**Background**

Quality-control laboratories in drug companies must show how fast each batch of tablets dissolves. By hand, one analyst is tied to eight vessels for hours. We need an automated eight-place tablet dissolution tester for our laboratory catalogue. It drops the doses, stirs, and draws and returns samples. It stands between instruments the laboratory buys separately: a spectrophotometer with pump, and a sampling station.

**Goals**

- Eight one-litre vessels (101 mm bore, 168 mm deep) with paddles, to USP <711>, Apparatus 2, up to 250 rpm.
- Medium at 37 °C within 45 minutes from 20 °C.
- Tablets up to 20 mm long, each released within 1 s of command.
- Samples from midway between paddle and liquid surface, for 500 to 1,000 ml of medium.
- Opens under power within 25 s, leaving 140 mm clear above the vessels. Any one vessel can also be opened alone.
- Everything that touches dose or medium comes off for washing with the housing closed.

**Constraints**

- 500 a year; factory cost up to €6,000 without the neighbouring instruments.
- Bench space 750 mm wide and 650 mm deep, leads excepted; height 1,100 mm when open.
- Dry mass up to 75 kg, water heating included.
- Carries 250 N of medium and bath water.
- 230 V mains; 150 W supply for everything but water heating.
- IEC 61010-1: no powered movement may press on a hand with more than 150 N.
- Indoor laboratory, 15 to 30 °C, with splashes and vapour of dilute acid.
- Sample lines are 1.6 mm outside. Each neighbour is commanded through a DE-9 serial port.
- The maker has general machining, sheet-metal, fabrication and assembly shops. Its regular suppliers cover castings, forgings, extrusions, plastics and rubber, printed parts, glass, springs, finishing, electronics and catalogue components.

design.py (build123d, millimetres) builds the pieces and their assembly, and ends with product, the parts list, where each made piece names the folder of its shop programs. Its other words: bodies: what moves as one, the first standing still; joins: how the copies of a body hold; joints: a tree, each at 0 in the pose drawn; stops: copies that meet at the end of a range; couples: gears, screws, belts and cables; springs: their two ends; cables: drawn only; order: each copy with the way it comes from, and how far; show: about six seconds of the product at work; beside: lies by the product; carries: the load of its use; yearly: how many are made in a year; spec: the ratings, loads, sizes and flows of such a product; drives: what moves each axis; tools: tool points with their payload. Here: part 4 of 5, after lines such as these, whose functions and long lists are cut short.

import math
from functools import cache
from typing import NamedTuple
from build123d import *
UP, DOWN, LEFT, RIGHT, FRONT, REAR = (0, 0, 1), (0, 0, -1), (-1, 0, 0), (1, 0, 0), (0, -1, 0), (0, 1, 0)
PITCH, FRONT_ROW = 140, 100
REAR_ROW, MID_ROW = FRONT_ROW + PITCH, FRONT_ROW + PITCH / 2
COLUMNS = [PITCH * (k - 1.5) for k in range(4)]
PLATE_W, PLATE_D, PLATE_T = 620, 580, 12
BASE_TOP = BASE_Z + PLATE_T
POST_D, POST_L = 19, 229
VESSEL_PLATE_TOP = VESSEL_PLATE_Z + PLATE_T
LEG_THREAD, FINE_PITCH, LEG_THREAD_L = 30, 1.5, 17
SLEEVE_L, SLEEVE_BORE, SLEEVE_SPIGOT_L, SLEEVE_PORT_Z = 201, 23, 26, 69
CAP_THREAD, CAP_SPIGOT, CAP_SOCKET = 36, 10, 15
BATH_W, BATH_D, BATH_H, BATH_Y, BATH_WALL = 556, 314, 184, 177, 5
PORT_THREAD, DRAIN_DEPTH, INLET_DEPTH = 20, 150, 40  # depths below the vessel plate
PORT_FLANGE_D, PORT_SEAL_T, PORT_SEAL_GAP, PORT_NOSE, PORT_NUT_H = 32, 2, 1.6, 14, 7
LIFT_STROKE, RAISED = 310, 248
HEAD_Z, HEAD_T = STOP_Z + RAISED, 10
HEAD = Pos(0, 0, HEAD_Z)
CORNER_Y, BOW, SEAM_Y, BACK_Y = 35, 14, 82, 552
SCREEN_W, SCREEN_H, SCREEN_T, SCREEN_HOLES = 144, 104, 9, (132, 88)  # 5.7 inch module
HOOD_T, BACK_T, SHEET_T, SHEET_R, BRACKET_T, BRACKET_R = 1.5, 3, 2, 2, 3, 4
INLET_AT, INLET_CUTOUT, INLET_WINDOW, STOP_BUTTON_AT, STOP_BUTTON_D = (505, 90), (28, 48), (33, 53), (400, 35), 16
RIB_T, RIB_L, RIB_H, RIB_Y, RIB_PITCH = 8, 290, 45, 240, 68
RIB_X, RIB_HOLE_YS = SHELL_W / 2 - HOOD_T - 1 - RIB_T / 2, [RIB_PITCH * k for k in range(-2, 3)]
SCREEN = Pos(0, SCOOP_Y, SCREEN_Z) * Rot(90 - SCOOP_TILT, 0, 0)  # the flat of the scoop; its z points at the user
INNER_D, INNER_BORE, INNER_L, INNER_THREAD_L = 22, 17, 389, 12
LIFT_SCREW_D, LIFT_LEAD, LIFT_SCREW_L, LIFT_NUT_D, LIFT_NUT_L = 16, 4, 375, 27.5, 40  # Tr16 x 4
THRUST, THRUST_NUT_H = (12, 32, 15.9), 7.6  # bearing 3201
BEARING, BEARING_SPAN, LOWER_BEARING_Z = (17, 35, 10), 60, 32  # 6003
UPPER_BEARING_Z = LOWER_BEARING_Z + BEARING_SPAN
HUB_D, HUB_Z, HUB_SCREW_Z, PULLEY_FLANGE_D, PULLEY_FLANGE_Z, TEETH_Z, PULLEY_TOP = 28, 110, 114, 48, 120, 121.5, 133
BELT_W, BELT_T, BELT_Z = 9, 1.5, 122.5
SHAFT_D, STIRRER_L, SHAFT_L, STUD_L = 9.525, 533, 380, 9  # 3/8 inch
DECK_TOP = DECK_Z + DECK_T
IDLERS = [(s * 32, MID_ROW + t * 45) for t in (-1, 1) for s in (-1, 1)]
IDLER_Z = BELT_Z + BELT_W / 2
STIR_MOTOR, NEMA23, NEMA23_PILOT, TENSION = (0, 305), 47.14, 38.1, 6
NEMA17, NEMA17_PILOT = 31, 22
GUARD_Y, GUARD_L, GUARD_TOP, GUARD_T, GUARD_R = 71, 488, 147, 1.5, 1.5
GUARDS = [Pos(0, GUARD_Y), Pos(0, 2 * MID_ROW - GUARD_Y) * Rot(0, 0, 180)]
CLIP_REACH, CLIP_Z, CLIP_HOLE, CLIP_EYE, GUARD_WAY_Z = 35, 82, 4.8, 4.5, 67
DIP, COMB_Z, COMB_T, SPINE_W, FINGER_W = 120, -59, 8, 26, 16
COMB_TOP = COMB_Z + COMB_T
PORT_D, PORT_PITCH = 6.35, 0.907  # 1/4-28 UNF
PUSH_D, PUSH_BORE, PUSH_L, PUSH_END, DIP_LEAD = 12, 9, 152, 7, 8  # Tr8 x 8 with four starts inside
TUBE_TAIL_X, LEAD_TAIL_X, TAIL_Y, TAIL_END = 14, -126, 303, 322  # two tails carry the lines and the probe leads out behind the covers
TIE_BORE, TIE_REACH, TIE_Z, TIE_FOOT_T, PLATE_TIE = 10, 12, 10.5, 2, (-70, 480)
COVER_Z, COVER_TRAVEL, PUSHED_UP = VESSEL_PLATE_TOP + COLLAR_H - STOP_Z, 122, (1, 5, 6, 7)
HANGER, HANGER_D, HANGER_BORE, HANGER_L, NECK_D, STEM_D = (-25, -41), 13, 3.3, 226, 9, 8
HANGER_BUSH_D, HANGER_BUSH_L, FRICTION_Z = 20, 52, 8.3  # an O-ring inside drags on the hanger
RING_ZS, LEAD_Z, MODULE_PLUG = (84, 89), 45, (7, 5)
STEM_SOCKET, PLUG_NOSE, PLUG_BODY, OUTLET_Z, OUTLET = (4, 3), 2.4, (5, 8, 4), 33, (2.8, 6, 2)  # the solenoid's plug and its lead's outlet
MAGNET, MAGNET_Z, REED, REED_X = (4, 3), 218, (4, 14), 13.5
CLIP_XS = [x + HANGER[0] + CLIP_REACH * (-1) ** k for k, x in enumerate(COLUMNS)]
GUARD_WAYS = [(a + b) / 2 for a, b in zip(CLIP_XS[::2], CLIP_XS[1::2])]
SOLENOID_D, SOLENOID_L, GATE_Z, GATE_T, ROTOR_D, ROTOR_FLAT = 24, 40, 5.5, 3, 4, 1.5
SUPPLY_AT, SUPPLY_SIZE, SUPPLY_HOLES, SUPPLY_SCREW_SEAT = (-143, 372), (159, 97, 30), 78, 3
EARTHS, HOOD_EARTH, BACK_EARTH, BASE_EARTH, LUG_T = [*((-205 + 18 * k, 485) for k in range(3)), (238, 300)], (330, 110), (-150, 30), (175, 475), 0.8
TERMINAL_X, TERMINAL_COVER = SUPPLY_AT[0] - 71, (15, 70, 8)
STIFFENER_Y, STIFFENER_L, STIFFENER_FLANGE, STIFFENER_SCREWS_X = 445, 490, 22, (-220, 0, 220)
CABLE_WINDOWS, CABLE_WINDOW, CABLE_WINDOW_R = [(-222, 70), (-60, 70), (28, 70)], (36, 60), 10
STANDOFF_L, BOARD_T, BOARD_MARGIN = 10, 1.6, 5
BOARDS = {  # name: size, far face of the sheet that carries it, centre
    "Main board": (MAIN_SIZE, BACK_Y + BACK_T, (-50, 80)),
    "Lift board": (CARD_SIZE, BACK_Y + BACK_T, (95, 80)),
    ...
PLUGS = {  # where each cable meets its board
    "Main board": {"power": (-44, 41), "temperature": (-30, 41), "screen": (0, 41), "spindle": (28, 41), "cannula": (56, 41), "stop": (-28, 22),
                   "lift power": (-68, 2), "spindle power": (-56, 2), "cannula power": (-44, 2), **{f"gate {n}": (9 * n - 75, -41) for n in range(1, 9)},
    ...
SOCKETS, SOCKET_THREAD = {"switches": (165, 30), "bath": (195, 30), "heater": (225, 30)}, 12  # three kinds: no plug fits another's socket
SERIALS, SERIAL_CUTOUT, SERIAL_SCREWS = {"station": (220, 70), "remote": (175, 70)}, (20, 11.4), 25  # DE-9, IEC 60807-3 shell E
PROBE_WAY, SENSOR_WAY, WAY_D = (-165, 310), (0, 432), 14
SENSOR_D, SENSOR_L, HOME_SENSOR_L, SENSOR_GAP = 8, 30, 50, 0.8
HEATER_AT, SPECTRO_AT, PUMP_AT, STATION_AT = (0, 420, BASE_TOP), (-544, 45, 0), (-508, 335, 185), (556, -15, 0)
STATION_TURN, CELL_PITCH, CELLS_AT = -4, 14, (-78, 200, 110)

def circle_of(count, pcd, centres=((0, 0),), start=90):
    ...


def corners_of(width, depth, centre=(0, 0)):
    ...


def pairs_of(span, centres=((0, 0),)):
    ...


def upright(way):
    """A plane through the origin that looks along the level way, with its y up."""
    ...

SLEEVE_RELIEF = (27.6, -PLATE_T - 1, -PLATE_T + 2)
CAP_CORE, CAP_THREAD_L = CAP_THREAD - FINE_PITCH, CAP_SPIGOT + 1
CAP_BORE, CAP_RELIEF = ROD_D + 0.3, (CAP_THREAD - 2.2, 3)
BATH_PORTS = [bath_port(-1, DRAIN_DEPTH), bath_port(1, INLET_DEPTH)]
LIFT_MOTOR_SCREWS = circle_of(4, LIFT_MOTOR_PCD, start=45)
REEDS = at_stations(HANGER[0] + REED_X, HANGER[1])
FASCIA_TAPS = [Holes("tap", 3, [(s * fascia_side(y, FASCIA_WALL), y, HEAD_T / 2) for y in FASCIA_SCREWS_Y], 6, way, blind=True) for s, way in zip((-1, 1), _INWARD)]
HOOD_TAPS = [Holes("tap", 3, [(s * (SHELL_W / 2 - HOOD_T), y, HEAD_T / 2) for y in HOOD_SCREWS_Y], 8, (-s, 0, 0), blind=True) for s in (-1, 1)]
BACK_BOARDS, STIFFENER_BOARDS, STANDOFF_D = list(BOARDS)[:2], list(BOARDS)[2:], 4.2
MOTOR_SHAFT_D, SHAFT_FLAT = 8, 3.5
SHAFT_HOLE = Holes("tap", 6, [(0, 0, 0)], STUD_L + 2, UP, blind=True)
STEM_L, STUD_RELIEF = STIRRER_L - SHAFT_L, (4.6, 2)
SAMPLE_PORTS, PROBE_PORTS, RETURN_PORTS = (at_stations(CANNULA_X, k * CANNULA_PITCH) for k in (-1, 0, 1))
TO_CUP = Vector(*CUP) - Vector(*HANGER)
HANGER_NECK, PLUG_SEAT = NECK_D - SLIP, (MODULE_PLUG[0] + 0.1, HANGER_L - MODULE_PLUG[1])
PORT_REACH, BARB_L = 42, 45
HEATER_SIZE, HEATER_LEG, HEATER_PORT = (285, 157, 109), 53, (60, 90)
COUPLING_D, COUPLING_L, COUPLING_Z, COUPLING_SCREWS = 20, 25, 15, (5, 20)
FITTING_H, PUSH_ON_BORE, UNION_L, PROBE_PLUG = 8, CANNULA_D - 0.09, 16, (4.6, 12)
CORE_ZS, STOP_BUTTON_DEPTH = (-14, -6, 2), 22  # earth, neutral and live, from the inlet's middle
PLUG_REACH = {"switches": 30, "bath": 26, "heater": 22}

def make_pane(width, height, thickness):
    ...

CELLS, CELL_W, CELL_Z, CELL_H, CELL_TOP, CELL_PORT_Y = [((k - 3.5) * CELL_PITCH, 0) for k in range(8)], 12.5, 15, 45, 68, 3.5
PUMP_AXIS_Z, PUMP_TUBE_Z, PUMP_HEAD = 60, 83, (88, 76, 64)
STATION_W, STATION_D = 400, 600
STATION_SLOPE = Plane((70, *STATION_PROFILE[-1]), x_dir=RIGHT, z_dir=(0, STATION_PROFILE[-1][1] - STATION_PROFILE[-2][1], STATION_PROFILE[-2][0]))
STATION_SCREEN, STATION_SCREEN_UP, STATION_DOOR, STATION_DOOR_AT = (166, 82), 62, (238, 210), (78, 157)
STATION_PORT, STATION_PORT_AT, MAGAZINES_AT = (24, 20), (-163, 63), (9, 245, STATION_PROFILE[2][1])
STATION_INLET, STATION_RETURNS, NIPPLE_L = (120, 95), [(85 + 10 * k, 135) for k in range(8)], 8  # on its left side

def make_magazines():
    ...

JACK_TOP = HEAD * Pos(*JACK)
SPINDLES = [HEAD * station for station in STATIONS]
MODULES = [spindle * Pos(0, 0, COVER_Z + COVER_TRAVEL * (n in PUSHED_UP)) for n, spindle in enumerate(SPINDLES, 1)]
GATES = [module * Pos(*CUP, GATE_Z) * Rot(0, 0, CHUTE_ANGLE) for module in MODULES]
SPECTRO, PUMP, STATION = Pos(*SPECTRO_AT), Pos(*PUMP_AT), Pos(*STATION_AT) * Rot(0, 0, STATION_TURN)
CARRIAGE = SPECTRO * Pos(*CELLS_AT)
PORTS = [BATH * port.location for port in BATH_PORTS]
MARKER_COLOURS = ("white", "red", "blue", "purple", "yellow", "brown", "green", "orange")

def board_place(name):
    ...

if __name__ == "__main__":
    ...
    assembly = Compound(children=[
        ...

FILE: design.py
        STATION * STATION_SLOPE.location * Pos(0, STATION_SCREEN_UP, 6) * make_pane(*STATION_SCREEN, 1),  # Station screen-1
        STATION * Pos(*MAGAZINES_AT) * make_magazines(),  # Station magazines-1
    ])

# ------------------------------------------------------------------ product

EIGHT = range(1, 9)


def each(name, count, first=1):
    return [f"{name}-{n}" for n in range(first, first + count)]


def of(n, *names):
    return [f"{name}-{n}" for name in names]


def both(n, name):
    """The lower and the upper copy at station n."""
    return [f"{name}-{n}", f"{name}-{n + 8}"]


def point(place, x=0, y=0, z=0):
    return [round(v, 2) for v in (place * Pos(x, y, z)).position]


def thread(male, d, pitch, z0, z1, at=(0, 0)):
    return {"male": male, "d": d, "pitch": pitch, "from": [*at, z0], "to": [*at, z1]}


def made(name, material, finish, **more):
    return {name: {"folder": name.lower().replace(" ", "_"), "material": material, "finish": finish, **more}}


def bought(what, finish, material, parts, **more):
    """parts: the name and the grams of each piece of one unit; the first carries the threads."""
    return {name: {"bought": what, "finish": finish, "material": material, "grams": grams, **(more if k == 0 else {})} for k,
            (name, grams) in enumerate(parts.items())}


ALUMINIUM, SHEET, STAINLESS, WETTED, ACETAL = "aluminium 6061-T6", "aluminium 5052-H32", "stainless steel 303", "stainless steel 316", "acetal (POM)"
WHITE, SHELL, PALE, CREAM = "#eceff3 paint", "#dededc paint", "#aab0b0 paint", "#dcdcc8 plastic"
A2 = {"material": "stainless steel", "finish": "stainless steel"}
STANDARD = {
    "ISO4035 M10": ["Foot nut", "Preload nut"], "ISO4035 M12x1": ["Socket nut"], "ISO4035 M8x1": ["Sensor nut"], "ISO4032 M4": ["Earth nut"],
    "ISO10642 M6x25": ["Post screw"], "ISO4017 M10x25": ["Preload bolt"], "ISO2338 6x60": ["Jack pin"], "ISO2338 3x12": ["Key pin"], "ISO7380 M3x10": ["Bush screw"],
    "ISO4762 M3x10": ["Locking screw", "Stepper bolt", "Supply screw"], "ISO4762 M3x12": ["Tube screw"],
    "ISO4762 M4x10": ["Bracket screw", "Sensor bracket screw", "Sheet screw", "Earth screw"], "ISO4762 M4x12": ["Hold down screw", "Stirrer motor screw"],
    "ISO4762 M4x16": ["Housing screw"], "ISO4762 M4x20": ["Strip screw"], "ISO4762 M4x55": ["Rib screw"],
    "ISO4762 M5x10": ["Stop screw"], "ISO4762 M5x16": ["Pillar screw", "Guide rod screw"],
    "ISO4762 M5x20": ["Leg screw", "Jack screw"], "ISO4762 M5x40": ["Cotter screw", "Idler screw"], "ISO4762 M8x25": ["Rod screw"],
    "ISO7380 M3x6": ["Board screw", "Solenoid screw"], "ISO7380 M3x8": ["Hood screw", "Screen screw"], "ISO10642 M3x8": ["Fascia screw"],
    "ISO7380 M4x8": ["Lift motor screw", "Clip screw", "Guard screw"], "ISO7380 M4x10": ["Cover screw", "Back screw"], "ISO7380 M4x16": ["Block screw"],
    "ISO4026 M4x5": ["Pulley screw"], "ISO4026 M4x6": ["Coupling screw"], "ISO4026 M4x8": ["Collar screw"], "ISO4026 M4x10": ["Motor pulley screw"],
    "ISO7089 M4": ["Stirrer motor washer"], "ISO7089 M5": ["Idler washer"], "ISO7089 M8": ["Rod washer"],
    "STANDOFF M3x10": ["Standoff"], "ORING 10.1x1.6": ["Hanger ring"], "ORING 12.5x2": ["Friction ring"], "MAGNET 4x3": ["Hanger magnet"],
    "BEARING 6003": ["Spindle bearing inner", "Spindle bearing outer"], "BEARING 608": ["Idler bearing inner", "Idler bearing outer"],
}
SPECTRO_UNIT, TRANSPORT_UNIT = "diode-array UV-Vis spectrophotometer 190-1100 nm", "eight-cell transport with stepper drive"
PUMP_UNIT, STATION_UNIT = "eight-channel peristaltic pump with stepper motor, 230 V 30 W", "sampling station with syringe pump and filter changer"
SCREEN_UNIT, STEPPER_UNIT = "5.7 inch colour touch screen module 5 V 2 W", "NEMA 17 stepper 1.2 A 0.36 N m with Tr8x8 four-start lead screw and nut"
LIFT_UNIT, SENSOR_UNIT = "lead screw Tr16x4 with machined end and bronze nut", "inductive proximity switch M8x1 24 V, NPN, 2 mm on all metals"
PIECES = {
    **made("Base plate", ALUMINIUM, WHITE), **made("Vessel plate", ALUMINIUM, WHITE), **made("Head plate", ALUMINIUM, "aluminium"),
    **made("Front post", STAINLESS, "stainless steel"), **made("Lift rod", "hardened shaft steel", "chrome"),
    **made("Leg", ALUMINIUM, "#252b35 anodised aluminium", threads=[thread(False, LEG_THREAD, FINE_PITCH, POST_L, POST_L - LEG_THREAD_L)]),
    **made("Sleeve", ALUMINIUM, "#252b35 anodised aluminium", threads=[thread(True, LEG_THREAD, FINE_PITCH, -SLEEVE_SPIGOT_L, SLEEVE_RELIEF[1]),
                                                                       thread(False, CAP_THREAD, FINE_PITCH, SLEEVE_L, SLEEVE_L - CAP_THREAD_L)]),
    **made("Sleeve cap", ACETAL, "black plastic", threads=[thread(True, CAP_THREAD, FINE_PITCH, -CAP_SPIGOT, -CAP_RELIEF[1])]),
    **made("Bath", "PETG", "clear"), **made("Bath strip", SHEET, "aluminium"),
    **made("Lower ring", "ABS", CREAM), **made("Upper ring", "ABS", CREAM), **made("Hold down", ACETAL, "#66707a plastic"),
    **made("Jack foot", ALUMINIUM, "aluminium"), **made("Inner tube", "stainless steel 304", "stainless steel"), **made("Outer tube", ALUMINIUM, PALE),
    **made("Tube bush", "phosphor bronze", "bronze"), **made("Jack housing", ALUMINIUM, PALE), **made("Lift bracket", SHEET, "aluminium"),
    **made("Fascia", "ABS V0", "#dededc plastic"), **made("Hood", SHEET, SHELL), **made("Back plate", SHEET, SHELL), **made("Stiffener", SHEET, "aluminium"),
    **made("Screen bracket", SHEET, "aluminium"), **made("Screen gasket", "foam", "black rubber"),
    **{k: v for name in BOARDS for k, v in made(name, "FR4", "green plastic").items()},
    **made("Spindle housing", ALUMINIUM, "aluminium"), **made("Spindle", STAINLESS, "stainless steel"), **made("Slinger", "TPE", "#b4bcc6 plastic"),
    **made("Bearing spacer", ALUMINIUM, "aluminium"), **made("Pulley spacer", ALUMINIUM, "aluminium"),
    **made("Drive collar", STAINLESS, "stainless steel"), **made("Locking ring", STAINLESS, "stainless steel"),
    **made("Upper shaft", WETTED, "stainless steel", threads=[thread(False, 6, 1, 0, SHAFT_HOLE.depth)]),
    **made("Paddle stem", WETTED, "stainless steel", threads=[thread(True, 6, 1, STEM_L + STUD_RELIEF[1], STEM_L + STUD_L)]),
    **made("Paddle blade", WETTED, "stainless steel"),
    **made("Drive deck", ALUMINIUM, "aluminium"), **made("Pillar", ALUMINIUM, "aluminium"), **made("Idler stud", STAINLESS, "stainless steel"),
    **made("Idler", ACETAL, "white plastic"),
    **made("Comb", ALUMINIUM, "#16191e anodised aluminium", threads=[thread(False, PUSH_D, 1, 0, COMB_T, (0, MID_ROW))]),
    **made("Rod block", ALUMINIUM, "#16191e anodised aluminium"), **made("Guide rod", STAINLESS, "stainless steel"),
    **made("Guide tube", ACETAL, "black plastic"), **made("Drive tube", ACETAL, "black plastic"),
    **made("Push tube", "stainless steel 304", "stainless steel", threads=[thread(True, PUSH_D, 1, 0, PUSH_END + COMB_T)]), **made("Cannula", WETTED, "stainless steel"),
    **made("Hanger bush", ACETAL, "#b4bcc6 plastic"), **made("Hanger", ALUMINIUM, "#b8bec4 anodised aluminium"),
    **made("Cover", "PPSU", "#a8946a plastic"), **made("Dose cup", "ABS", CREAM), **made("Gate", "ABS", CREAM),
    **made("Jack spring", "spring steel", "zinc steel"), **made("Inlet bracket", SHEET, "aluminium"), **made("Sensor bracket", SHEET, "aluminium"),
    **made("Side rib", ALUMINIUM, "aluminium"), **made("Front guard", SHEET, "aluminium"), **made("Rear guard", SHEET, "aluminium"),
    **made("Spindle bush", STAINLESS, "stainless steel"), **made("Bush spacer", ALUMINIUM, "aluminium"),
    **{name: {"bought": size, **(A2 if size.startswith("ISO") else {})} for size, names in STANDARD.items() for name in names},
    "Earth stud": {"bought": "STUD M4x10", "finish": SHELL}, "Push tube nut": {"bought": "ISO4035 M12x1", "finish": "blackened steel"},
    **bought("levelling foot M10 with rubber pad", "#d8dadc plastic", "stainless steel", {"Foot": 55}, threads=[thread(True, 10, 1.5, 21, BASE_TOP + 5)]),
    **bought("sealed linear ball bushing LM20UU 20x32x42", "steel", "steel", {"Rod bush": 87}),
    **bought(f"{SENSOR_UNIT}, 30 long", "nickel", "stainless steel", {"Limit sensor": 9}, threads=[thread(True, SENSOR_D, 1, 0, SENSOR_L)]),
    **bought(f"{SENSOR_UNIT}, 50 long", "nickel", "stainless steel", {"Home sensor": 15}, threads=[thread(True, SENSOR_D, 1, 0, HOME_SENSOR_L)]),
    **bought("bulkhead tee M20 with hose tail, clamp nut and drain valve", "#8c8f8c plastic", "PP", {"Drain tee": 80}, threads=[thread(True, PORT_THREAD, 1.5, -PORT_NOSE, 0)]),
    **bought("bulkhead elbow M20 with hose tail and clamp nut", "black plastic", "PP", {"Inlet elbow": 35}, threads=[thread(True, PORT_THREAD, 1.5, -PORT_NOSE, 0)]),
    **bought("bulkhead nut M20", "grey plastic", "PP", {"Port nut": 3}, threads=[thread(False, PORT_THREAD, 1.5, 0, PORT_NUT_H)]),
    **bought("washer 6.4 x 16.5 x 2", "stainless steel", "stainless steel", {"Spring seat": 2.9}),
    **bought("flat gasket 20 x 32 x 2", "black rubber", "rubber EPDM", {"Port gasket": 1.1}),
    **bought("Pt1000 bath probe M8x1", "stainless steel", "stainless steel", {"Bath probe": 20}, threads=[thread(True, 8, 1, -PLATE_T, 0)]),
    **bought("heater-circulator 230 V 1400 W with thermostat and thermal cut-out", "#9a9da0 paint", "stainless steel", {"Heater circulator": 2700}),
    **bought("USP dissolution vessel 1 litre", "clear", "glass", {"Vessel": 310}),
    **bought(LIFT_UNIT, "steel", "steel", {"Lift screw": 470}, threads=[thread(True, THRUST[0], 1, 0, 9)]),
    **bought(LIFT_UNIT, "bronze", "bronze", {"Lift nut": 120}, threads=[thread(False, INNER_D, FINE_PITCH, 0, INNER_THREAD_L)]),
    **bought("double-row angular contact ball bearing 3201", "steel", "steel", {"Thrust bearing inner": 16, "Thrust bearing outer": 42}),
    **bought("self-locking shaft nut GUK M12x1", "zinc steel", "steel", {"Thrust nut": 11}, threads=[thread(False, THRUST[0], 1, 0, THRUST_NUT_H)]),
    **bought("beam coupling 8 x 8 for set screws", "aluminium", "aluminium", {"Coupling": 16},
             threads=[{"male": False, "d": 4, "pitch": 0.7, "from": [0, COUPLING_D / 2, z], "to": [0, MOTOR_SHAFT_D / 2, z]} for z in COUPLING_SCREWS]),
    **bought("DC gear motor 24 V 45 W, planetary 15:1, 1 N m at 300 rpm, with encoder", "steel", "steel", {"Lift motor": 580, "Lift motor shaft": 14},
             threads=[thread(False, 4, 0.7, 0, -8, p) for p in LIFT_MOTOR_SCREWS]),
    **bought("brushless gear motor 24 V 50 W, planetary 12:1, 1.2 N m at 300 rpm, 500-line encoder", "black paint", "steel",
             {"Stirrer motor": 880, "Stirrer motor shaft": 17},
             threads=[thread(False, 4, 0.7, 0, -8, p) for p in corners_of(NEMA23, NEMA23)]),
    **bought(STEPPER_UNIT, "black paint", "steel", {"Stepper": 270}, threads=[thread(False, 3, 0.5, 0, -8, p) for p in corners_of(NEMA17, NEMA17)]),
    **bought(STEPPER_UNIT, "stainless steel", "stainless steel", {"Stepper screw": 55}),
    **bought(STEPPER_UNIT, "bronze", "bronze", {"Stepper nut": 22}, threads=[thread(False, PUSH_D, 1, 0, 8)]),
    **{k: v for name, bore, grams in (("Spindle pulley", BEARING[0], 55), ("Motor pulley", MOTOR_SHAFT_D, 66)) for k, v in bought(
        f"timing pulley HTD 28-5M-09, bored {bore} H7, with M4 hub thread", "aluminium", "aluminium", {name: grams},
        threads=[{"male": False, "d": 4, "pitch": 0.7, "from": [0, -HUB_D / 2, HUB_SCREW_Z], "to": [0, -bore / 2, HUB_SCREW_Z]}]).items()},
    **bought("timing belt HTD 1675-5M-9", "black rubber", "rubber", {"Belt": 55}),
    **bought("wave spring washer 28 x 34.6, 3 high when free, 40 N at 2", "steel", "spring steel", {"Wave washer": 1.3}),
    **bought("circlip DIN 472 35 x 1.5", "blackened steel", "spring steel", {"Circlip": 3.5}, flexible=True),
    **bought("reed switch 4 x 14, normally open, 10 to 15 AT, 0.5 A", "black plastic", "ABS", {"Cover switch": 0.4}),
    **bought("two-pole keyed micro socket with its plug, 1 A", "black plastic", "PA6", {"Module plug": 0.4}),
    **bought("screw-on hinged clip with foam lining for a 10 mm bundle, opened by hand", "black plastic", "PA6", {"Line clip": 1}),
    **bought("washer ISO 7093 M5", "stainless steel", "stainless steel", {"Stop washer": 1.5}),
    **bought("swage fitting 1/4-28 for 2 mm tube", "black plastic", "PEEK", {"Fitting": 1}, threads=[thread(True, PORT_D, PORT_PITCH, 0, COMB_T)]),
    **bought("Pt1000 vessel probe 2.4 mm with 1/4-28 head and two-pole plug", "stainless steel", "stainless steel", {"Vessel probe": 6},
             threads=[thread(True, PORT_D, PORT_PITCH, 0, COMB_T)]),
    **bought("push-on tip filter 10 micron", "white plastic", "HDPE", {"Tip filter": 0.2}),
    **{k: v for colour in MARKER_COLOURS for k, v in bought("push-on tube union, colour coded", f"{colour} plastic", "TPE", {f"Union {colour}": 0.2}).items()},
    **bought("push-on tube union", "#dfe3e4 plastic", "TPE", {"Return union": 0.2}),
    **bought("two-pole micro socket 4 x 3, 1 A", "white plastic", "PA6", {"Stem socket": 0.05}),
    **bought("angled two-pole micro plug, 1 A", "white plastic", "PA6", {"Solenoid plug": 0.25}),
    **bought("push-in lead clip for a 4.8 hole", "black plastic", "PA6", {"Lead clip": 0.2}),
    **bought("rubber grommet 14 x 10 for 1.5 mm sheet", "black rubber", "rubber EPDM", {"Guard grommet": 0.7}),
    **bought("rubber grommet 14 x 10", "black rubber", "rubber EPDM", {"Grommet": 1.5}),
    **bought("rubber edging for 2 mm sheet", "black rubber", "rubber EPDM", {"Edging": 1.4}),
    **bought("rotary solenoid 24 V 3 W, 90 degrees, spring return", "steel", "steel", {"Solenoid": 70, "Solenoid rotor": 2.5},
             threads=[thread(False, 3, 0.5, SOLENOID_L, SOLENOID_L - 6)]),
    **bought("enclosed power supply 100-240 V to 24 V 150 W, with terminal cover", "aluminium", "aluminium", {"Power supply": 480},
             threads=[thread(False, 3, 0.5, 0, 4, p) for p in pairs_of(SUPPLY_HOLES)]),
    **bought("ring terminal M4", "tin", "copper", {"Earth lug": 0.35}),
    **bought("toothed lock washer DIN 6797 A 4.3", "stainless steel", "stainless steel", {"Toothed washer": 0.13}),
    **bought("conical spring washer DIN 6796 M4", "stainless steel", "stainless steel", {"Conical washer": 0.4}),
    **bought("mains inlet IEC C14 250 V with T 3.15 A fuse and two-pole switch", "black plastic", "PA6", {"Mains inlet": 30}),
    **bought("insulating boot for an IEC inlet module", "black rubber", "rubber EPDM", {"Inlet boot": 18}),
    **bought("latching stop button 16 mm, normally closed, 24 V 1 A, with plug", "black plastic", "PA6", {"Stop button": 14},
             threads=[thread(True, STOP_BUTTON_D, 1, 0, -STOP_BUTTON_DEPTH)]),
    **bought("panel nut M16x1", "black plastic", "PA6", {"Stop button nut": 0.6}, threads=[thread(False, STOP_BUTTON_D, 1, 0, 4)]),
    **{k: v for name, kind in (("Socket", "six-pole mini-DIN"), ("Switch socket", "four-pole A-coded M12"), ("Probe socket", "three-pole M8")) for k, v in bought(
        f"{kind} panel socket, M12x1 body, with its plug", "nickel", "brass", {name: 14}, threads=[thread(True, SOCKET_THREAD, 1, 0, -14)]).items()},
    **bought("screw-lock post 4-40 UNC with M3 stud", "nickel", "brass", {"Serial screw": 0.9}, threads=[thread(True, 3, 0.5, 0, -6)]),
    **bought("panel socket DE-9", "nickel", "steel", {"Serial socket": 7}),
    **bought(SCREEN_UNIT, "black plastic", "ABS", {"Screen frame": 170}, threads=[thread(False, 3, 0.5, -SCREEN_T, -2, p) for p in corners_of(*SCREEN_HOLES)]),
    **bought(SCREEN_UNIT, "#d5e6fb plastic", "glass", {"Screen glass": 25}),
    **bought(SPECTRO_UNIT, "#e4e4e4 plastic", "ABS", {"Spectrophotometer": 13900}),
    **bought(SPECTRO_UNIT, "#262c33 plastic", "ABS", {"Spectrophotometer keypad": 100}),
    **bought(TRANSPORT_UNIT, "#aeaca4 plastic", "ABS", {"Cell transport": 1700}), **bought(TRANSPORT_UNIT, "black plastic", "ABS", {"Cell carriage": 220}),
    **bought("quartz flow cell, 10 mm path", "#3a3f58 plastic", "glass", {"Flow cell": 12}),
    **bought(PUMP_UNIT, "#c8ccd0 paint", "steel", {"Pump case": 3600}), **bought(PUMP_UNIT, "black plastic", "PA6", {"Pump plate": 50}),
    **bought(PUMP_UNIT, "stainless steel", "stainless steel", {"Pump rotor": 350}),
    **bought(STATION_UNIT, "#dfe3ea plastic", "ABS", {"Sampling station": 26200}), **bought(STATION_UNIT, "#9fbde6 plastic", "glass", {"Station screen": 40}),
    **bought(STATION_UNIT, "#0c0e10 plastic", "acrylic", {"Station door": 350, "Station port": 10, "Station magazines": 400}),
}

EARTH_STACK = ("Toothed washer", "Earth lug", "Conical washer")  # every earth joint is locked, to IEC 61010-1 6.5.2.2
CELL_UNIONS = [copy for colour in MARKER_COLOURS for copy in each(f"Union {colour}", 2, 2)]

# What turns, slides or swings; everything else stands on the bench.
BODIES = {
    "frame": ["Base plate-1"],
    "head": [
        *of(1, "Head plate", "Outer tube", "Tube bush", "Jack housing", "Thrust bearing outer", "Lift bracket", "Lift motor", "Drive deck", "Stirrer motor", "Belt",
            "Stepper", "Drive tube", "Home sensor", "Power supply", "Stiffener", "Back plate", *BOARDS, "Socket", "Switch socket", "Probe socket", "Inlet bracket",
            "Screen bracket", "Screen frame", "Screen glass", "Screen gasket", "Fascia", "Hood", "Mains inlet", "Inlet boot", "Stop button", "Stop button nut",
            "Front guard", "Rear guard"),
        "Limit sensor-2", "Sensor nut-2", "Sensor nut-5", *(copy for n in (1, 2, 3, 4, 6, 7) for copy in of(n, *EARTH_STACK)),
        *(copy for name, count in {
            "Cotter screw": 2, "Jack screw": 4, "Bracket screw": 8, "Lift motor screw": 4, "Lift rod": 4, "Rod washer": 4, "Rod screw": 4,
            "Spindle housing": 8, "Housing screw": 24,
            "Spindle bearing outer": 16, "Bearing spacer": 8, "Wave washer": 8, "Circlip": 8, "Pillar": 6, "Pillar screw": 8, "Idler stud": 4,
            "Idler bearing inner": 4, "Idler washer": 4, "Idler screw": 4, "Stirrer motor washer": 4, "Stirrer motor screw": 4, "Stepper bolt": 4, "Guide tube": 2,
            "Tube screw": 6, "Hanger bush": 8, "Bush screw": 16, "Key pin": 8, "Cover switch": 8, "Friction ring": 8, "Supply screw": 2,
            "Earth screw": 4, "Earth stud": 2, "Earth nut": 2, "Grommet": 2, "Edging": 3, "Side rib": 2, "Rib screw": 10, "Guard screw": 12, "Lead clip": 8, "Guard grommet": 5,
            "Sheet screw": 3, "Back screw": 4, "Standoff": 20, "Board screw": 20, "Socket nut": 3, "Serial socket": 2, "Serial screw": 4, "Screen screw": 4,
            "Fascia screw": 4, "Hood screw": 6}.items() for copy in each(name, count))],
    "lift screw": of(1, "Lift screw", "Thrust bearing inner", "Thrust nut", "Coupling", "Lift motor shaft") + each("Coupling screw", 2),
    "motor pulley": of(1, "Stirrer motor shaft", "Motor pulley", "Motor pulley screw"),
    **{f"idler {n}": of(n, "Idler", "Idler bearing outer") for n in range(1, 5)},
    **{f"stirrer {n}": of(n, "Spindle", "Spindle bush", "Slinger", "Pulley spacer", "Spindle pulley", "Pulley screw", "Drive collar", "Collar screw", "Locking ring",
                          "Locking screw", "Upper shaft", "Paddle stem", "Paddle blade") + both(n, "Spindle bearing inner") for n in EIGHT},
    "manifold": [*of(1, "Comb", "Push tube", "Push tube nut", "Stepper nut", *(f"Union {colour}" for colour in MARKER_COLOURS)), *each("Return union", 8),
                 *(copy for name, count in {"Rod block": 2, "Block screw": 4, "Guide rod": 2, "Guide rod screw": 2, "Stop washer": 2, "Stop screw": 2, "Cannula": 16,
                                            "Fitting": 16, "Tip filter": 8, "Vessel probe": 8, "Line clip": 2, "Clip screw": 2}.items() for copy in each(name, count))],
    "manifold screw": ["Stepper screw-1"],
    **{f"module {n}": of(n, "Hanger", "Hanger magnet", "Module plug", "Stem socket", "Solenoid plug", "Dose cup", "Solenoid", "Solenoid screw", "Cover", "Cover screw")
       + both(n, "Hanger ring") for n in EIGHT},
    **{f"gate {n}": of(n, "Gate", "Solenoid rotor") for n in EIGHT},
    "cells": ["Cell carriage-1", *each("Flow cell", 8), *CELL_UNIONS],
    "pump rotor": ["Pump rotor-1"],
}

GUARD_FITTINGS = {"Front guard-1": each("Lead clip", 4) + each("Guard grommet", 3), "Rear guard-1": each("Lead clip", 4, 5) + each("Guard grommet", 2, 4)}
JOINS = [  # the set screws of pulleys and coupling, and the short bracket and sheet screws, also take threadlocker
    *([*of(n, "Idler", "Idler bearing outer"), "press"] for n in range(1, 5)),
    *([*of(n, *pair), how] for n in EIGHT for *pair, how in (
        ("Upper ring", "Lower ring", "glue"), ("Vessel", "Lower ring", "glue"), ("Circlip", "Spindle housing", "snap"), ("Slinger", "Spindle", "press"),
        ("Locking ring", "Upper shaft", "clamp"), ("Paddle blade", "Paddle stem", "weld"), ("Tip filter", "Cannula", "press"),  # the blade is TIG welded
        ("Spindle bush", "Spindle", "glue"), ("Gate", "Solenoid rotor", "press"), ("Stem socket", "Hanger", "glue"), ("Solenoid plug", "Stem socket", "press"),
        ("Key pin", "Hanger bush", "press"), ("Hanger magnet", "Hanger", "glue"), ("Module plug", "Hanger", "glue"))),
    *([switch, "Head plate-1", "glue"] for switch in each("Cover switch", 8)),
    ["Earth stud-2", "Back plate-1", "press"],
    *([race, f"Spindle-{n}", "press"] for n in EIGHT for race in both(n, "Spindle bearing inner")),
    *([cell, "Cell carriage-1", "rests"] for cell in each("Flow cell", 8)),
    *([f"Union {colour}-1", f"Cannula-{n}", "press"] for n, colour in enumerate(MARKER_COLOURS, 1)),
    *([union, f"Flow cell-{k // 2 + 1}", "press"] for k, union in enumerate(CELL_UNIONS)),
    *([f"Return union-{n}", f"Cannula-{n + 8}", "press"] for n in EIGHT),
    *([grommet, "Head plate-1", "snap"] for grommet in each("Grommet", 2)),
    *([copy, guard, "snap"] for guard, fittings in GUARD_FITTINGS.items() for copy in fittings),
    *([edging, "Stiffener-1", "snap"] for edging in each("Edging", 3)),
    *([*of(n, "Fitting", "Cannula"), "crimp"] for n in range(1, 17)),
    *([standoff, "Back plate-1" if n < 8 else "Stiffener-1", "press"] for n, standoff in enumerate(each("Standoff", 20))),
    *([*of(1, *pair), how] for *pair, how in (
        ("Jack pin", "Inner tube", "press"), ("Inner tube", "Jack foot", "rests"), ("Tube bush", "Outer tube", "press"), ("Earth stud", "Hood", "press"),
        ("Lift nut", "Inner tube", "glue"), ("Stepper nut", "Push tube", "glue"),  # threads with threadlocker
        ("Heater circulator", "Base plate", "rests"), ("Screen gasket", "Screen frame", "glue"), ("Mains inlet", "Inlet bracket", "snap"),
        ("Inlet boot", "Mains inlet", "press"),
        ("Cell transport", "Spectrophotometer", "rests"), ("Pump case", "Spectrophotometer", "rests"))),
]


def joint(name, kind, on, moves, at, axis=UP, **more):
    return {"name": name, "type": kind, "on": on, "moves": moves, "at": at, "axis": list(axis), **more}


COVERS_DOWN = {f"cover {n}": -COVER_TRAVEL for n in PUSHED_UP}

JOINTS = [
    joint("lift", "slide", "frame", "head", point(JACK_TOP), range=[-RAISED, LIFT_STROKE - RAISED]),
    joint("lift screw", "hinge", "head", "lift screw", point(JACK_TOP)),
    joint("stir", "hinge", "head", "motor pulley", point(HEAD, *STIR_MOTOR, BELT_Z)),
    *(joint(f"idler {n}", "hinge", "head", f"idler {n}", point(HEAD, *at, IDLER_Z)) for n, at in enumerate(IDLERS, 1)),
    *(joint(f"spindle {n}", "hinge", "head", f"stirrer {n}", point(at, z=UPPER_BEARING_Z)) for n, at in enumerate(SPINDLES, 1)),
    joint("manifold", "slide", "head", "manifold", point(HEAD, 0, MID_ROW), range=[-DIP, 0], after={**COVERS_DOWN, "lift": -RAISED}),
    joint("manifold screw", "hinge", "head", "manifold screw", point(HEAD, 0, MID_ROW, DECK_TOP)),
    *(joint(f"cover {n}", "slide", "head", f"module {n}", point(at, *HANGER), range=[-COVER_TRAVEL, 0] if n in PUSHED_UP else [0, COVER_TRAVEL],
            holds_by=of(n, "Friction ring", "Hanger")) for n, at in enumerate(SPINDLES, 1)),  # pushed right up, the hanger's own rings also wedge in the bush
    *(joint(f"gate {n}", "hinge", f"module {n}", f"gate {n}", point(at), range=[0, 90]) for n, at in enumerate(GATES, 1)),
    joint("cell transport", "slide", "frame", "cells", point(SPECTRO, *CELLS_AT), RIGHT, range=[0, 7 * CELL_PITCH]),
    joint("pump", "hinge", "frame", "pump rotor", point(PUMP, z=PUMP_AXIS_Z), REAR),
]
STOPS = [
    {"joint": "lift", "at": -RAISED, "between": ["Head plate-1", "Sleeve cap-1"]},
    {"joint": "lift", "at": LIFT_STROKE - RAISED, "between": ["Tube bush-1", "Lift nut-1"]},
    {"joint": "manifold", "at": 0, "between": ["Rod block-1", "Guide tube-1"]},
    {"joint": "manifold", "at": -DIP, "between": ["Stop washer-1", "Guide tube-1"]},
    *({"joint": f"cover {n}", "at": at - COVER_TRAVEL * (n in PUSHED_UP), "between": of(n, *pair)}
      for n in EIGHT for at, *pair in ((COVER_TRAVEL, "Dose cup", "Hanger bush"), (0, "Hanger", "Key pin"))),
    *({"joint": "cell transport", "at": at, "between": ["Cell carriage-1", "Cell transport-1"]} for at in (0, 7 * CELL_PITCH)),
]
COUPLES = [
    {"follows": "lift screw", "drive": "lift", "ratio": 360 / LIFT_LEAD, "between": ["Lift screw-1", "Lift nut-1"], "unit": True},
    {"follows": "manifold screw", "drive": "manifold", "ratio": -360 / DIP_LEAD, "between": ["Stepper screw-1", "Stepper nut-1"], "starts": 4, "unit": True},
    *({"follows": f"spindle {n}", "drive": "stir", "between": [f"Spindle pulley-{n}", "Motor pulley-1"], "belt": "Belt-1"} for n in EIGHT),
    *({"follows": f"idler {n}", "drive": "stir", "between": [f"Idler-{n}", "Motor pulley-1"], "belt": "Belt-1", "crossed": True} for n in range(1, 5)),
]
# The lift's screw passes on 35 % of its motor's work, and locks itself. The manifold's passes on 60 to 75 %: at 0.5 A its motor stalls under 90 N, well within
# the 150 N of IEC 61010-1, and without current about 25 N push it back, while the motor's detent holds the manifold's 11 N.
DRIVES = [  # peaks are at the boards' current limits
    {"joint": "lift", "by": ["Lift motor-1", "Lift motor shaft-1"], "rated": 400, "peak": 400, "speed": 20},  # 5 on the way down
    {"joint": "stir", "by": ["Stirrer motor-1", "Stirrer motor shaft-1"], "rated": 1.2, "peak": 1.4, "speed": 1500},
    {"joint": "manifold", "by": ["Stepper-1", "Stepper screw-1"], "rated": 50, "peak": 90, "speed": 15},
    *({"joint": f"gate {n}", "by": of(n, "Solenoid", "Solenoid rotor"), "rated": 0.005, "peak": 0.012, "speed": 900} for n in EIGHT),
    {"joint": "cell transport", "by": ["Cell transport-1", "Cell carriage-1"], "rated": 10, "peak": 20, "speed": 14},
    {"joint": "pump", "by": ["Pump case-1", "Pump rotor-1"], "rated": 1, "peak": 2, "speed": 600},
]


def put(*copies, way=UP, travel=60, **more):
    listed = [copy for group in copies for copy in ([group] if isinstance(group, str) else group)]
    return {"put": listed, **(more if "path" in more or "in_place" in more else {"from": list(way), "travel": travel, **more})}


def by_rows(name, travel=20):
    """Screws that go in from the front at the front stations, and from the rear at the others."""
    return [put(each(name, 4), way=FRONT, travel=travel), put(each(name, 4, 5), way=REAR, travel=travel)]


def group(name, *steps):
    return {"group": name, "steps": list(steps)}


def earthed(*numbers, way=UP):
    return [put([f"{name}-{n}" for n in numbers], way=way) for name in EARTH_STACK]


def toward_cup(n):
    return tuple(TO_CUP.normalized() * (1 if n < 5 else -1))


SCREEN_WAY = tuple(Plane(SCREEN).z_dir)
ORDER = [
    put("Base plate-1"), put(each("Foot nut", 4), "Preload nut-1", way=DOWN), put(each("Foot", 4), "Preload bolt-1", way=DOWN), *earthed(5), put("Earth screw-5"),
    put(each("Front post", 2), each("Leg", 4), "Jack foot-1", "Heater circulator-1"), put(each("Post screw", 2), each("Leg screw", 15), way=DOWN),
    group("jack", put("Inner tube-1"), put("Lift nut-1"), put("Lift screw-1", travel=120), put("Outer tube-1", travel=440), put("Tube bush-1", way=DOWN, travel=320),
          put("Jack pin-1", way=LEFT)),
    # the jack stands on the free spring with its pin already in the slots; it is the head's weight that squeezes the spring
    put("Spring seat-1"), put("Jack spring-1"), put("Spring seat-2"), put("@jack"),
    group("load switch", put("Sensor bracket-1"), put("Limit sensor-3", way=RIGHT), put("Sensor nut-3", way=RIGHT), put("Sensor nut-4", way=LEFT)),
    put("@load switch", way=RIGHT), put(each("Sensor bracket screw", 2)),
    put("Vessel plate-1", travel=520), put(each("Post screw", 2, 3), each("Sleeve", 4), "Line clip-3"), put("Clip screw-3"),
    group("bath", put("Bath-1"), *(put(name, way=tuple(BATH_PORTS[n - 1].z_dir * side), travel=25) for n, body in enumerate(("Drain tee-1", "Inlet elbow-1"), 1)
                                   for name, side in ((f"Port gasket-{n}", 1), (body, 1), (f"Port nut-{n}", -1)))),
    put("@bath", path=[[0, 0, -5], [0, 15, 0], [-PLATE_W - 50, 0, 0]]), put(each("Bath strip", 2), way=DOWN, travel=8),
    *(put(each("Strip screw", 2, 1 + 2 * k), path=[[0, 0, -22], [*away, 0]]) for k, away in enumerate(((-60, -60), (-60, 60), (60, -60), (60, 60)))),
    put("Bath probe-1", travel=130),
    put(each("Rod bush", 4), travel=130), put(each("Bush spacer", 4), travel=90), put(each("Rod bush", 4, 5)), put(each("Sleeve cap", 4)),
    put("Limit sensor-1", way=REAR), put("Sensor nut-1", way=REAR),
    *(group(f"vessel {n}", put(f"Vessel-{n}"), put(f"Lower ring-{n}", way=DOWN, travel=180), put(f"Upper ring-{n}")) for n in EIGHT),
    put([f"@vessel {n}" for n in EIGHT], travel=190), put(each("Hold down", 16)), put(each("Hold down screw", 16)),
    put("Jack housing-1", travel=160), put(each("Cotter screw", 2), way=FRONT), put("Thrust bearing inner-1", "Thrust bearing outer-1"), put("Thrust nut-1"),
    put("Limit sensor-2", way=REAR), put("Sensor nut-2", way=REAR),
    group("deck", put("Drive deck-1"), put("Stirrer motor-1", "Stirrer motor shaft-1", way=DOWN), put(each("Stirrer motor washer", 4)),
          put(each("Stirrer motor screw", 4)), put("Stepper-1", "Stepper screw-1", travel=160), put(each("Stepper bolt", 4), way=DOWN),
          put("Stepper nut-1", way=DOWN, travel=150), put("Motor pulley-1"), put("Motor pulley screw-1", way=FRONT, travel=40)),
    *(group(f"idler {n}", put(f"Idler-{n}"), put(of(n, "Idler bearing inner", "Idler bearing outer"), way=DOWN)) for n in range(1, 5)),
    group("lift motor", put("Lift bracket-1"), put("Lift motor-1", "Lift motor shaft-1"), put(each("Lift motor screw", 4), way=DOWN), put("Coupling-1", way=DOWN)),
    *(group(f"spindle {n}", put(f"Spindle-{n}"), put(f"Spindle bush-{n}", way=DOWN)) for n in EIGHT),
    *(group(guard, put(guard), put(fittings, way=way, travel=10)) for (guard, fittings), way in zip(GUARD_FITTINGS.items(), (FRONT, REAR))),
    *(group(f"bush {n}", put(f"Hanger bush-{n}"), put(f"Friction ring-{n}", way=DOWN)) for n in EIGHT),
    *(group(f"post {n}", put(f"Hanger-{n}"), put(f"Stem socket-{n}", way=toward_cup(n), travel=5), put(both(n, "Hanger ring"), travel=150),
            put(f"Hanger magnet-{n}", way=RIGHT if n < 5 else LEFT, travel=5), put(f"Module plug-{n}"), put(f"@bush {n}", travel=160),
            put(f"Key pin-{n}", way=RIGHT if n < 5 else LEFT, travel=18)) for n in EIGHT),
    *(group(f"cup {n}", put(f"Dose cup-{n}"), put(of(n, "Solenoid", "Solenoid rotor"), way=DOWN), put(f"Solenoid screw-{n}"), put(f"Gate-{n}", way=DOWN)) for n in EIGHT),
    group("head", put("Head plate-1"), put(each("Side rib", 2), each("Cover switch", 8), each("Grommet", 2), "Inlet bracket-1"),
          put(each("Rib screw", 10), each("Bracket screw", 2, 7)),
          put(each("Spindle housing", 8), each("Pillar", 6), each("Guide tube", 2), "Drive tube-1", "Power supply-1", "Home sensor-1"), *earthed(1, 2, 3, 4),
          put(each("Housing screw", 24), each("Pillar screw", 6), each("Supply screw", 2), way=DOWN), put(each("Tube screw", 6), each("Earth screw", 4), "Sensor nut-5"),
          put("Mains inlet-1", way=LEFT), put("Inlet boot-1", way=RIGHT, travel=30),
          put(each("Spindle bearing inner", 8), each("Spindle bearing outer", 8), travel=80), put(each("Bearing spacer", 8), travel=70),
          put([f"@spindle {n}" for n in EIGHT], travel=130),
          put(each("Spindle bearing inner", 8, 9), each("Spindle bearing outer", 8, 9), travel=80), put(each("Wave washer", 8), travel=70),
          put(each("Circlip", 8), travel=70),
          put(each("Slinger", 8), way=DOWN), put(each("Pulley spacer", 8), travel=70), put(each("Spindle pulley", 8), travel=70), *by_rows("Pulley screw"),
          put([f"@{guard}" for guard in GUARD_FITTINGS], travel=160), put(each("Guard screw", 12)),
          put("@deck", travel=210), put(each("Idler stud", 4), each("Pillar screw", 2, 7)), put([f"@idler {n}" for n in range(1, 5)]),
          put(each("Idler washer", 4)), put(each("Idler screw", 4)),
          put("Belt-1", in_place="wound"),  # the endless belt is laid over the pulleys and tensioned by the motor
          put([f"@post {n}" for n in EIGHT], way=DOWN, travel=150), put(each("Bush screw", 16), way=DOWN, travel=220),
          put([f"@cup {n}" for n in EIGHT], way=DOWN, travel=200),
          *(put(f"Solenoid plug-{n}", path=[[3 * v for v in toward_cup(n)], [0, -100 if n < 5 else 20, 0], [0, 0, -200]]) for n in EIGHT)),
    put(each("Lift rod", 4), travel=210), put("@head", travel=80), put(each("Rod washer", 4)), put(each("Rod screw", 4)), put(each("Jack screw", 4)),
    put("@lift motor"), put(each("Bracket screw", 4)), put(each("Coupling screw", 2), way=REAR, travel=12),
    *(group(f"cannula {n}", put(f"Cannula-{n}"), put(f"Fitting-{n}")) for n in range(1, 17)),
    group("manifold", put("Comb-1"), put(each("Rod block", 2)), put(each("Block screw", 4), way=DOWN), put(each("Guide rod", 2), "Push tube-1", each("Line clip", 2)),
          put(each("Clip screw", 2)), put(each("Guide rod screw", 2), "Push tube nut-1", way=DOWN), put([f"@cannula {n}" for n in range(1, 17)], each("Vessel probe", 8), way=DOWN),
          put(each("Tip filter", 8), way=DOWN), put([f"Union {colour}-1" for colour in MARKER_COLOURS], each("Return union", 8))),
    put("@manifold", way=DOWN, travel=190), put(each("Stop washer", 2)), put(each("Stop screw", 2)),
    *(put(f"Cover-{n}", way=DOWN, travel=25 + COVER_TRAVEL * (n in PUSHED_UP)) for n in EIGHT), put(each("Cover screw", 8), way=DOWN),
    group("stiffener", put("Stiffener-1"), put(each("Standoff", 12, 9), each("Edging", 3), way=REAR), put(of(1, *STIFFENER_BOARDS), way=FRONT),
          put(each("Board screw", 12, 9), way=FRONT)),
    group("screen", put("Screen bracket-1"), put("Screen frame-1", "Screen glass-1", way=SCREEN_WAY),
          put(each("Screen screw", 4), way=tuple(-v for v in SCREEN_WAY)),
          put("Screen gasket-1", way=SCREEN_WAY)),
    put("@stiffener", travel=160), put("@screen", way=FRONT), put(each("Sheet screw", 3), each("Bracket screw", 2, 5)),
    # the back plate's standoffs and the earth studs are clinched in before the powder coat, not at these steps
    group("back", put("Back plate-1"), put(each("Standoff", 8), of(1, "Socket", "Switch socket", "Probe socket"), each("Serial socket", 2), "Earth stud-2", way=REAR),
          put(each("Serial screw", 4), way=REAR), put(of(1, *BACK_BOARDS), each("Socket nut", 3), way=FRONT), *earthed(7, way=FRONT),
          put(each("Board screw", 8), "Earth nut-2", way=FRONT)),
    put("@back", way=REAR), put(each("Back screw", 4), way=REAR), put("Fascia-1", way=FRONT, travel=80),
    put(each("Drive collar", 8)), put(each("Upper shaft", 8), travel=390), *by_rows("Collar screw"), put(each("Locking ring", 8)), *by_rows("Locking screw"),
    group("hood", put("Hood-1"), put("Earth stud-1", way=RIGHT), *earthed(6, way=LEFT), put("Earth nut-1", way=LEFT), put("Stop button-1", way=LEFT),
          put("Stop button nut-1", way=RIGHT)),  # its earth lead and the stop button's are long enough to be connected with it held 200 up
    put("@hood", travel=200),
    *(put(each(name, len(h.at), 1 + k * len(h.at)), way=tuple(-v for v in h.way), travel=15)
      for name, sides in (("Fascia screw", FASCIA_TAPS), ("Hood screw", HOOD_TAPS)) for k, h in enumerate(sides)),
    *(group(f"paddle {n}", put(f"Paddle stem-{n}"), put(f"Paddle blade-{n}", way=DOWN)) for n in EIGHT),
    put([f"@paddle {n}" for n in EIGHT], way=DOWN, travel=40),
    put(of(1, "Spectrophotometer", "Spectrophotometer keypad")), put(of(1, "Cell transport", "Cell carriage"), travel=120), put(each("Flow cell", 8)), put(CELL_UNIONS),
    put(of(1, "Pump case", "Pump plate", "Pump rotor")),
    put(of(1, "Sampling station", "Station door", "Station port", "Station screen", "Station magazines")),
]

GATES_OPEN = {f"gate {n}": 90 for n in EIGHT}
SHOW = [
    {"move": COVERS_DOWN, "seconds": 0.7},
    {"move": {"lift": -RAISED}, "seconds": 1.4},
    {"move": GATES_OPEN, "seconds": 0.4},
    {"move": {**dict.fromkeys(GATES_OPEN, 0), "stir": -360}, "seconds": 0.8, "steady": True},
    {"move": {"stir": -720, "manifold": -90}, "seconds": 0.9, "steady": True},
    {"move": {"stir": -1080, "pump": 720, "cell transport": 7 * CELL_PITCH}, "seconds": 0.9, "steady": True},
    {"move": {"manifold": 0, "cell transport": 0}, "seconds": 0.6},
    {"move": {"lift": 0}, "seconds": 1.2},
]

# ------------------------------------------------------------------ cables and tubes, inside the head

PLUG_H, LANE_Y, BAY_Y = 8, 363.5, 505  # leads cross the head in a lane ahead of the lift motor, and in the bay behind the stiffener
WINDOW_X = [x for x, _ in CABLE_WINDOWS]


def on(body, *corners, frame=Location()):
    return [(body, Vector(point(frame, *corner))) for corner in corners]


def in_head(*corners):
    return on("head", *corners, frame=HEAD)


def plug(board, name, lead=24, along=0):
    """From a board's header straight out; along is measured from its middle."""
    x, y = PLUGS[f"{board} board"][name]
    return on("head", *((x + along, y, BOARD_T + PLUG_H + h) for h in (0, lead)), frame=board_place(f"{board} board"))


def through_window(k, dx, z):
    """From the front of the stiffener into the bay."""
    return in_head((WINDOW_X[k] + dx, STIFFENER_Y - 22, z), (WINDOW_X[k] + dx, STIFFENER_Y + 35, z))


def cable(d, finish, *legs, radius=0):
    """Runs straight from corner to corner, and rounds each corner to three and a half diameters, or to radius where there is room."""
    bodies, corners = zip(*(corner for leg in legs for corner in leg))
    spans = [b - a for a, b in zip(corners, corners[1:])]
    room = [span.length / (1 if k in (0, len(spans) - 1) else 2) - 0.3 for k, span in enumerate(spans)]
    through = [(bodies[0], corners[0], spans[0])]
    for k, (before, after) in enumerate(zip(spans, spans[1:])):
        back = min(max(radius, 3.5 * d) * math.tan(math.radians(before.get_angle(after)) / 2), room[k], room[k + 1])
        if back > 0.2:
            through += [(bodies[k + 1], corners[k + 1] + span.normalized() * side * back, span) for span, side in ((before, -1), (after, 1))]
    through.append((bodies[-1], corners[-1], spans[-1]))
    return {"d": d, "finish": finish, "through": [[body, [round(v, 2) for v in at], [round(v, 3) for v in way.normalized()]] for body, at, way in through]}


def strand(bodies, corners, across, up):
    """One line of a bundle that runs through corners, each on its body, and sets out to the rear."""
    points = [Vector(c) for c in corners]
    ways = [(b - a).normalized() for a, b in zip(points, points[1:])]
    shift, line = Vector(across, 0, up), [points[0] + Vector(across, 0, up)]
    for corner, before, after in zip(points[1:], ways, [*ways[1:], ways[-1]]):
        mitre = (before + after).normalized()
        line.append(corner + shift - before * (shift.dot(mitre) / before.dot(mitre)))
        shift -= mitre * (2 * shift.dot(mitre))
    return list(zip(bodies, line))


SUPPLY_TOP, BOOT_SIDE = HEAD_T + SUPPLY_SIZE[2] + TERMINAL_COVER[2], INLET_AT[0] - INLET_CUTOUT[0] / 2 + 1
TERMINALS = [LANE_Y + 9.5 * (5 - k) for k in range(7)]  # the supply's block: neutral, live, earth, two for 0 V and two for 24 V
RUBBER, GREY, EARTH, CLEAR = "black rubber", "grey rubber", "#8fb020 rubber", "#dfe3e4 plastic"


def from_supply(terminal, z, x=None):
    """Up from a terminal, and across to x."""
    y = TERMINALS[terminal]
    return in_head((TERMINAL_X, y, SUPPLY_TOP), (TERMINAL_X, y, z), *[(x, y, z)] * (x is not None))


def from_inlet(core, y):
    return in_head(*((TERMINAL_X, at, INLET_AT[1] + CORE_ZS[core]) for at in (BOOT_SIDE, y)))


def mains_core(colour, terminal):
    """Double insulated, from the inlet's boot to under the supply's terminal cover, through a window that no other lead but earth shares."""
    return cable(3.2, f"{colour} rubber", from_inlet(terminal + 1, TERMINALS[terminal]), in_head((TERMINAL_X, TERMINALS[terminal], SUPPLY_TOP)))


def from_lug(k, side, z):
    """From an earth screw on the head plate, to the rear (side 1) or the front (-1), and up."""
    x, y = EARTHS[k]
    return in_head((x, y + 5 * side, HEAD_T + 2), (x, y + 15 * side, HEAD_T + 2), (x, y + 15 * side, z))


def to_socket(name):
    x, z = SOCKETS[name]
    return in_head((x, BAY_Y + 10, z), (x, BACK_Y + BACK_T - 14, z))


def from_back(at, reach, y):
    """From a plug on the back plate, and down past the head's edge."""
    x, z = at
    return in_head((x, BACK_Y + BACK_T + reach, z), (x, y, z), (x, y, -30))


def from_socket(name):
    return from_back(SOCKETS[name], PLUG_REACH[name], BACK_Y + 55)


def to_serial(name, lead):
    x, z = SERIALS[name]
    return cable(3, GREY, plug("Main", name, lead), in_head((x, BACK_Y - 17 - lead, z), (x, BACK_Y + BACK_T - 10, z)))


def module_wire(n, pole, *corners):
    """One of a pair in a dose module, by corners of distance from the hanger toward the cup, and height; pole is 1 or -1."""
    frame = MODULES[n - 1] * Pos(*HANGER) * upright(TO_CUP).location
    return cable(0.9, "red rubber" if pole > 0 else RUBBER, on(f"module {n}", *((pole / 2, z, reach) for reach, z in corners), frame=frame))


def solenoid_lead(n, pole):
    width, height, depth = PLUG_BODY
    middle = (STEM_D + depth) / 2
    return module_wire(n, pole, (TO_CUP.length - SOLENOID_D / 2 - OUTLET[2], OUTLET_Z), (middle, OUTLET_Z), (middle, LEAD_Z + width / 2 - height))


def hanger_lead(n, pole):
    return module_wire(n, pole, (STEM_D / 2 - STEM_SOCKET[1], LEAD_Z), (-0.5, LEAD_Z), (-0.5, PLUG_SEAT[1]))


def past_belt(k, dx, dz):
    """From the front guard's grommet k through the rear guard's, 55 below the belt."""
    front, rear = GUARD_WAYS[k] + dx, dx - GUARD_WAYS[1 - k]
    return in_head(*((x, y, GUARD_WAY_Z + dz) for x, y in ((front, GUARD_Y - 9), (front, 95), (rear, 135), (rear, 320))))


def gate_lead(n, pole):
    """From a module's plug to its own header. Only the 90 up to its clip are free, and a guard stands between them and the belt."""
    k, guard, z = n - 1 if n < 5 else 8 - n, HEAD * GUARDS[n > 4], 51 + 2 * n + pole / 2
    side, x, y = (-1) ** k, COLUMNS[k] + HANGER[0], FRONT_ROW + HANGER[1] - GUARD_Y + pole / 2
    top, eye = COVER_Z + HANGER_L + COVER_TRAVEL * (n in PUSHED_UP), pole / 2 - CLIP_EYE
    loop = [(x + 12 * side, y, top + 3.6), (x + 14 * side, y, 100)] if n in PUSHED_UP else [(x, y, HANGER_BUSH_L + 10)]
    clip = on("head", *loop, *((CLIP_XS[k] + along * side, eye, CLIP_Z) for along in (-14, 12)), frame=guard)
    onward = past_belt(k // 2, pole / 2 - side, 2.5) if n < 5 else on("head", (CLIP_XS[k] + 14 * side + pole / 2, -30, z), frame=guard)
    return cable(0.9, "red rubber" if pole > 0 else RUBBER, on(f"module {n}", (x, y, top), (x, y, top + 3.6), frame=guard), clip, onward,
                 in_head((onward[-1][1].X, LANE_Y, z), (WINDOW_X[1] + 8, LANE_Y, z)), through_window(1, 8, z),
                 plug("Main", f"gate {n}", 14 + n, along=-1.25 * pole)[::-1])


def cover_chain():
    """The eight cover switches in series, outside the guards: from the cannula board along the rear row, and back along the front one."""
    def switch(n, side):
        x, y = REEDS[n - 1]
        return in_head((x + side, y, REED[1]), (x + side, y, 28), (x + side, front if n < 5 else rear, 28))

    def board(pole):
        return plug("Cannula", "covers", 16, along=pole * 1.25) + in_head((200 + pole, rear + 4, 28))

    def over_rib(side, start, end):
        return in_head(*((side * x, y, HEAD_T + RIB_H + 7) for x, y in ((235, start), (RIB_X - 1.5, start), (RIB_X - 1.5, end), (235, end))))

    front, rear = REEDS[0][1] - 13, REEDS[4][1] + 13
    round_motor = in_head((31, rear, 28), (31, 272.5, 28), (-31, 272.5, 28), (-31, rear, 28))
    links = [(board(-1), switch(8, 1)[:2]), (switch(8, -1), switch(7, 1)), (switch(7, -1) + round_motor, switch(6, 1)), (switch(6, -1), switch(5, 1)),
             (switch(5, -1) + over_rib(-1, rear, front), switch(1, -1)), *((switch(n, 1), switch(n + 1, -1)) for n in (1, 2, 3)),
             (switch(4, 1) + over_rib(1, front, rear + 4), board(1))]
    return [cable(1, GREY, start, end[::-1]) for start, end in links]


def along_comb(port, z, k, x):
    """From a port's top to the root of the tail at x; k is the line's place in its row."""
    lane, top = MID_ROW + 22 + 1.8 * k, COMB_TOP + 25
    return on("manifold", (*port, z), (*port, top), (port[0], lane, top), (x + 1.8 * k, lane, top), (x + 1.8 * k, REAR_ROW + 10, top), frame=HEAD)


# The sixteen lines are clipped only on the comb's tail and on the vessel plate. 700 of them, between two rings inked in the vessel's colour, is free; the clips are 510 apart at the top of the lift.
# They hang behind the covers, and what is over lies in a loop on the plate.
TAIL_Z, LYING_Z = COMB_TOP + TIE_Z, VESSEL_PLATE_TOP + TIE_Z
BUNDLE = [(TUBE_TAIL_X, TAIL_Y - 15, HEAD_Z + TAIL_Z), (TUBE_TAIL_X, 345, HEAD_Z + TAIL_Z), (-10, 345, HEAD_Z - 80), (-75, 352, 400), (-75, 362, LYING_Z),
          (-165, 385, LYING_Z), (-165, 445, LYING_Z), (PLATE_TIE[0], 445, LYING_Z), (PLATE_TIE[0], 515, LYING_Z)]


def from_manifold(port, n, half):
    """Through both clips; the sample lines (half -1) lie beside the return lines (1)."""
    line = strand(["manifold"] * 3 + ["frame"] * 6, BUNDLE, 1.7 * half * (0.5 + n % 2), 1.7 * ((n - 1) // 2 - 1.5))
    return along_comb(port, COMB_TOP + UNION_L, n - 4.5, TUBE_TAIL_X) + line


def over_cell(n, side, y):
    """From a cell's port up in an arch, whose crown stands over the middle of that cell's stroke."""
    x = CELLS[n - 1][0]
    return on("cells", (x, side * CELL_PORT_Y, CELL_TOP + UNION_L), (x, side * CELL_PORT_Y, CELL_TOP + 107), frame=CARRIAGE) + on("frame", (x + 3.5 * CELL_PITCH, y, 205), frame=CARRIAGE)


def sample_line(n):
    """From the sample cannula to its flow cell."""
    k = 1.8 * (n - 4.5)
    return cable(1.6, CLEAR, from_manifold(SAMPLE_PORTS[n - 1], n, -1),
                 on("frame", (-110, 560 + k, LYING_Z), (-250, 560 + k, LYING_Z), (-420, 545 + k, 192), (-730 - k, 545 + k, 192), (-790 - k, 330, 205), (-730, 310 + k, 315)),
                 over_cell(n, -1, 40 + k)[::-1], radius=25)


SLEEVE_MOUTH = (-374, 325, 100)


def pump_line(n):
    """From the flow cell through the pump into the sleeve that takes it to the sampling station."""
    lane, (dx, dy), (x, y, z) = 6.5 * (n - 4.5) - PUMP_HEAD[2] / 2, circle_of(8, 5)[n - 1], SLEEVE_MOUTH
    return cable(1.6, CLEAR, over_cell(n, 1, 18),
                 on("frame", (-125, lane, PUMP_TUBE_Z + 35), (-125, lane, PUMP_TUBE_Z), (85, lane, PUMP_TUBE_Z), frame=PUMP),
                 on("frame", (x + dx, y + dy, 200), (x + dx, y + dy, z)), radius=25)


def return_line(n):
    """From the sampling station, which draws its share for the vials, back to the return cannula."""
    k, (y, z) = 1.8 * (n - 4.5), STATION_RETURNS[n - 1]
    return cable(1.6, CLEAR, on("frame", *((-STATION_W / 2 - reach, y, z) for reach in (NIPPLE_L, NIPPLE_L + 14)), frame=STATION),
                 on("frame", (350, 200 + k, 230 + k), (350, 420, 280 + k), (260, 560 + k, LYING_Z), (-30, 560 + k, LYING_Z)),
                 from_manifold(RETURN_PORTS[n - 1], n, 1)[::-1], radius=25)


def probe_lead(n):
    """From the clip on the comb's tail it hangs in a loop 270 long to the grommet, which is 170 from the clip at full dip."""
    k, (x, y), low = n - 4.5, PROBE_WAY, -140
    loop = [(LEAD_TAIL_X, TAIL_Y - 15, TAIL_Z), (LEAD_TAIL_X, 340, TAIL_Z), (LEAD_TAIL_X, 340, low), (x, y + 4, low), (x, y, -20), (x, y, 63)]
    return cable(1.6, RUBBER, along_comb(PROBE_PORTS[n - 1], COMB_TOP + PROBE_PLUG[1], k, LEAD_TAIL_X),
                 strand(["manifold"] * 2 + ["head"] * 4, [point(HEAD, *corner) for corner in loop], *circle_of(8, 6)[n - 1]),
                 in_head((BOARDS["Temperature board"][2][0] + 2 * k, LANE_Y + 20, 63)), plug("Temperature", "probes", along=2 * k)[::-1], radius=18)


def hose(side):
    """From a bath port's tail to the heater."""
    port, reach = PORTS[side > 0], HEATER_SIZE[0] / 2 + 20
    y, z = HEATER_PORT[0] - 35, HEATER_PORT[1]
    return cable(16, CLEAR, on("frame", (side * BARB_L, 0, PORT_REACH), (side * (HEATER_AT[1] + y - BATH_Y), 0, PORT_REACH), frame=port),
                 on("frame", (side * (reach + 40), y, z), (side * reach, y, z), frame=Pos(*HEATER_AT)))
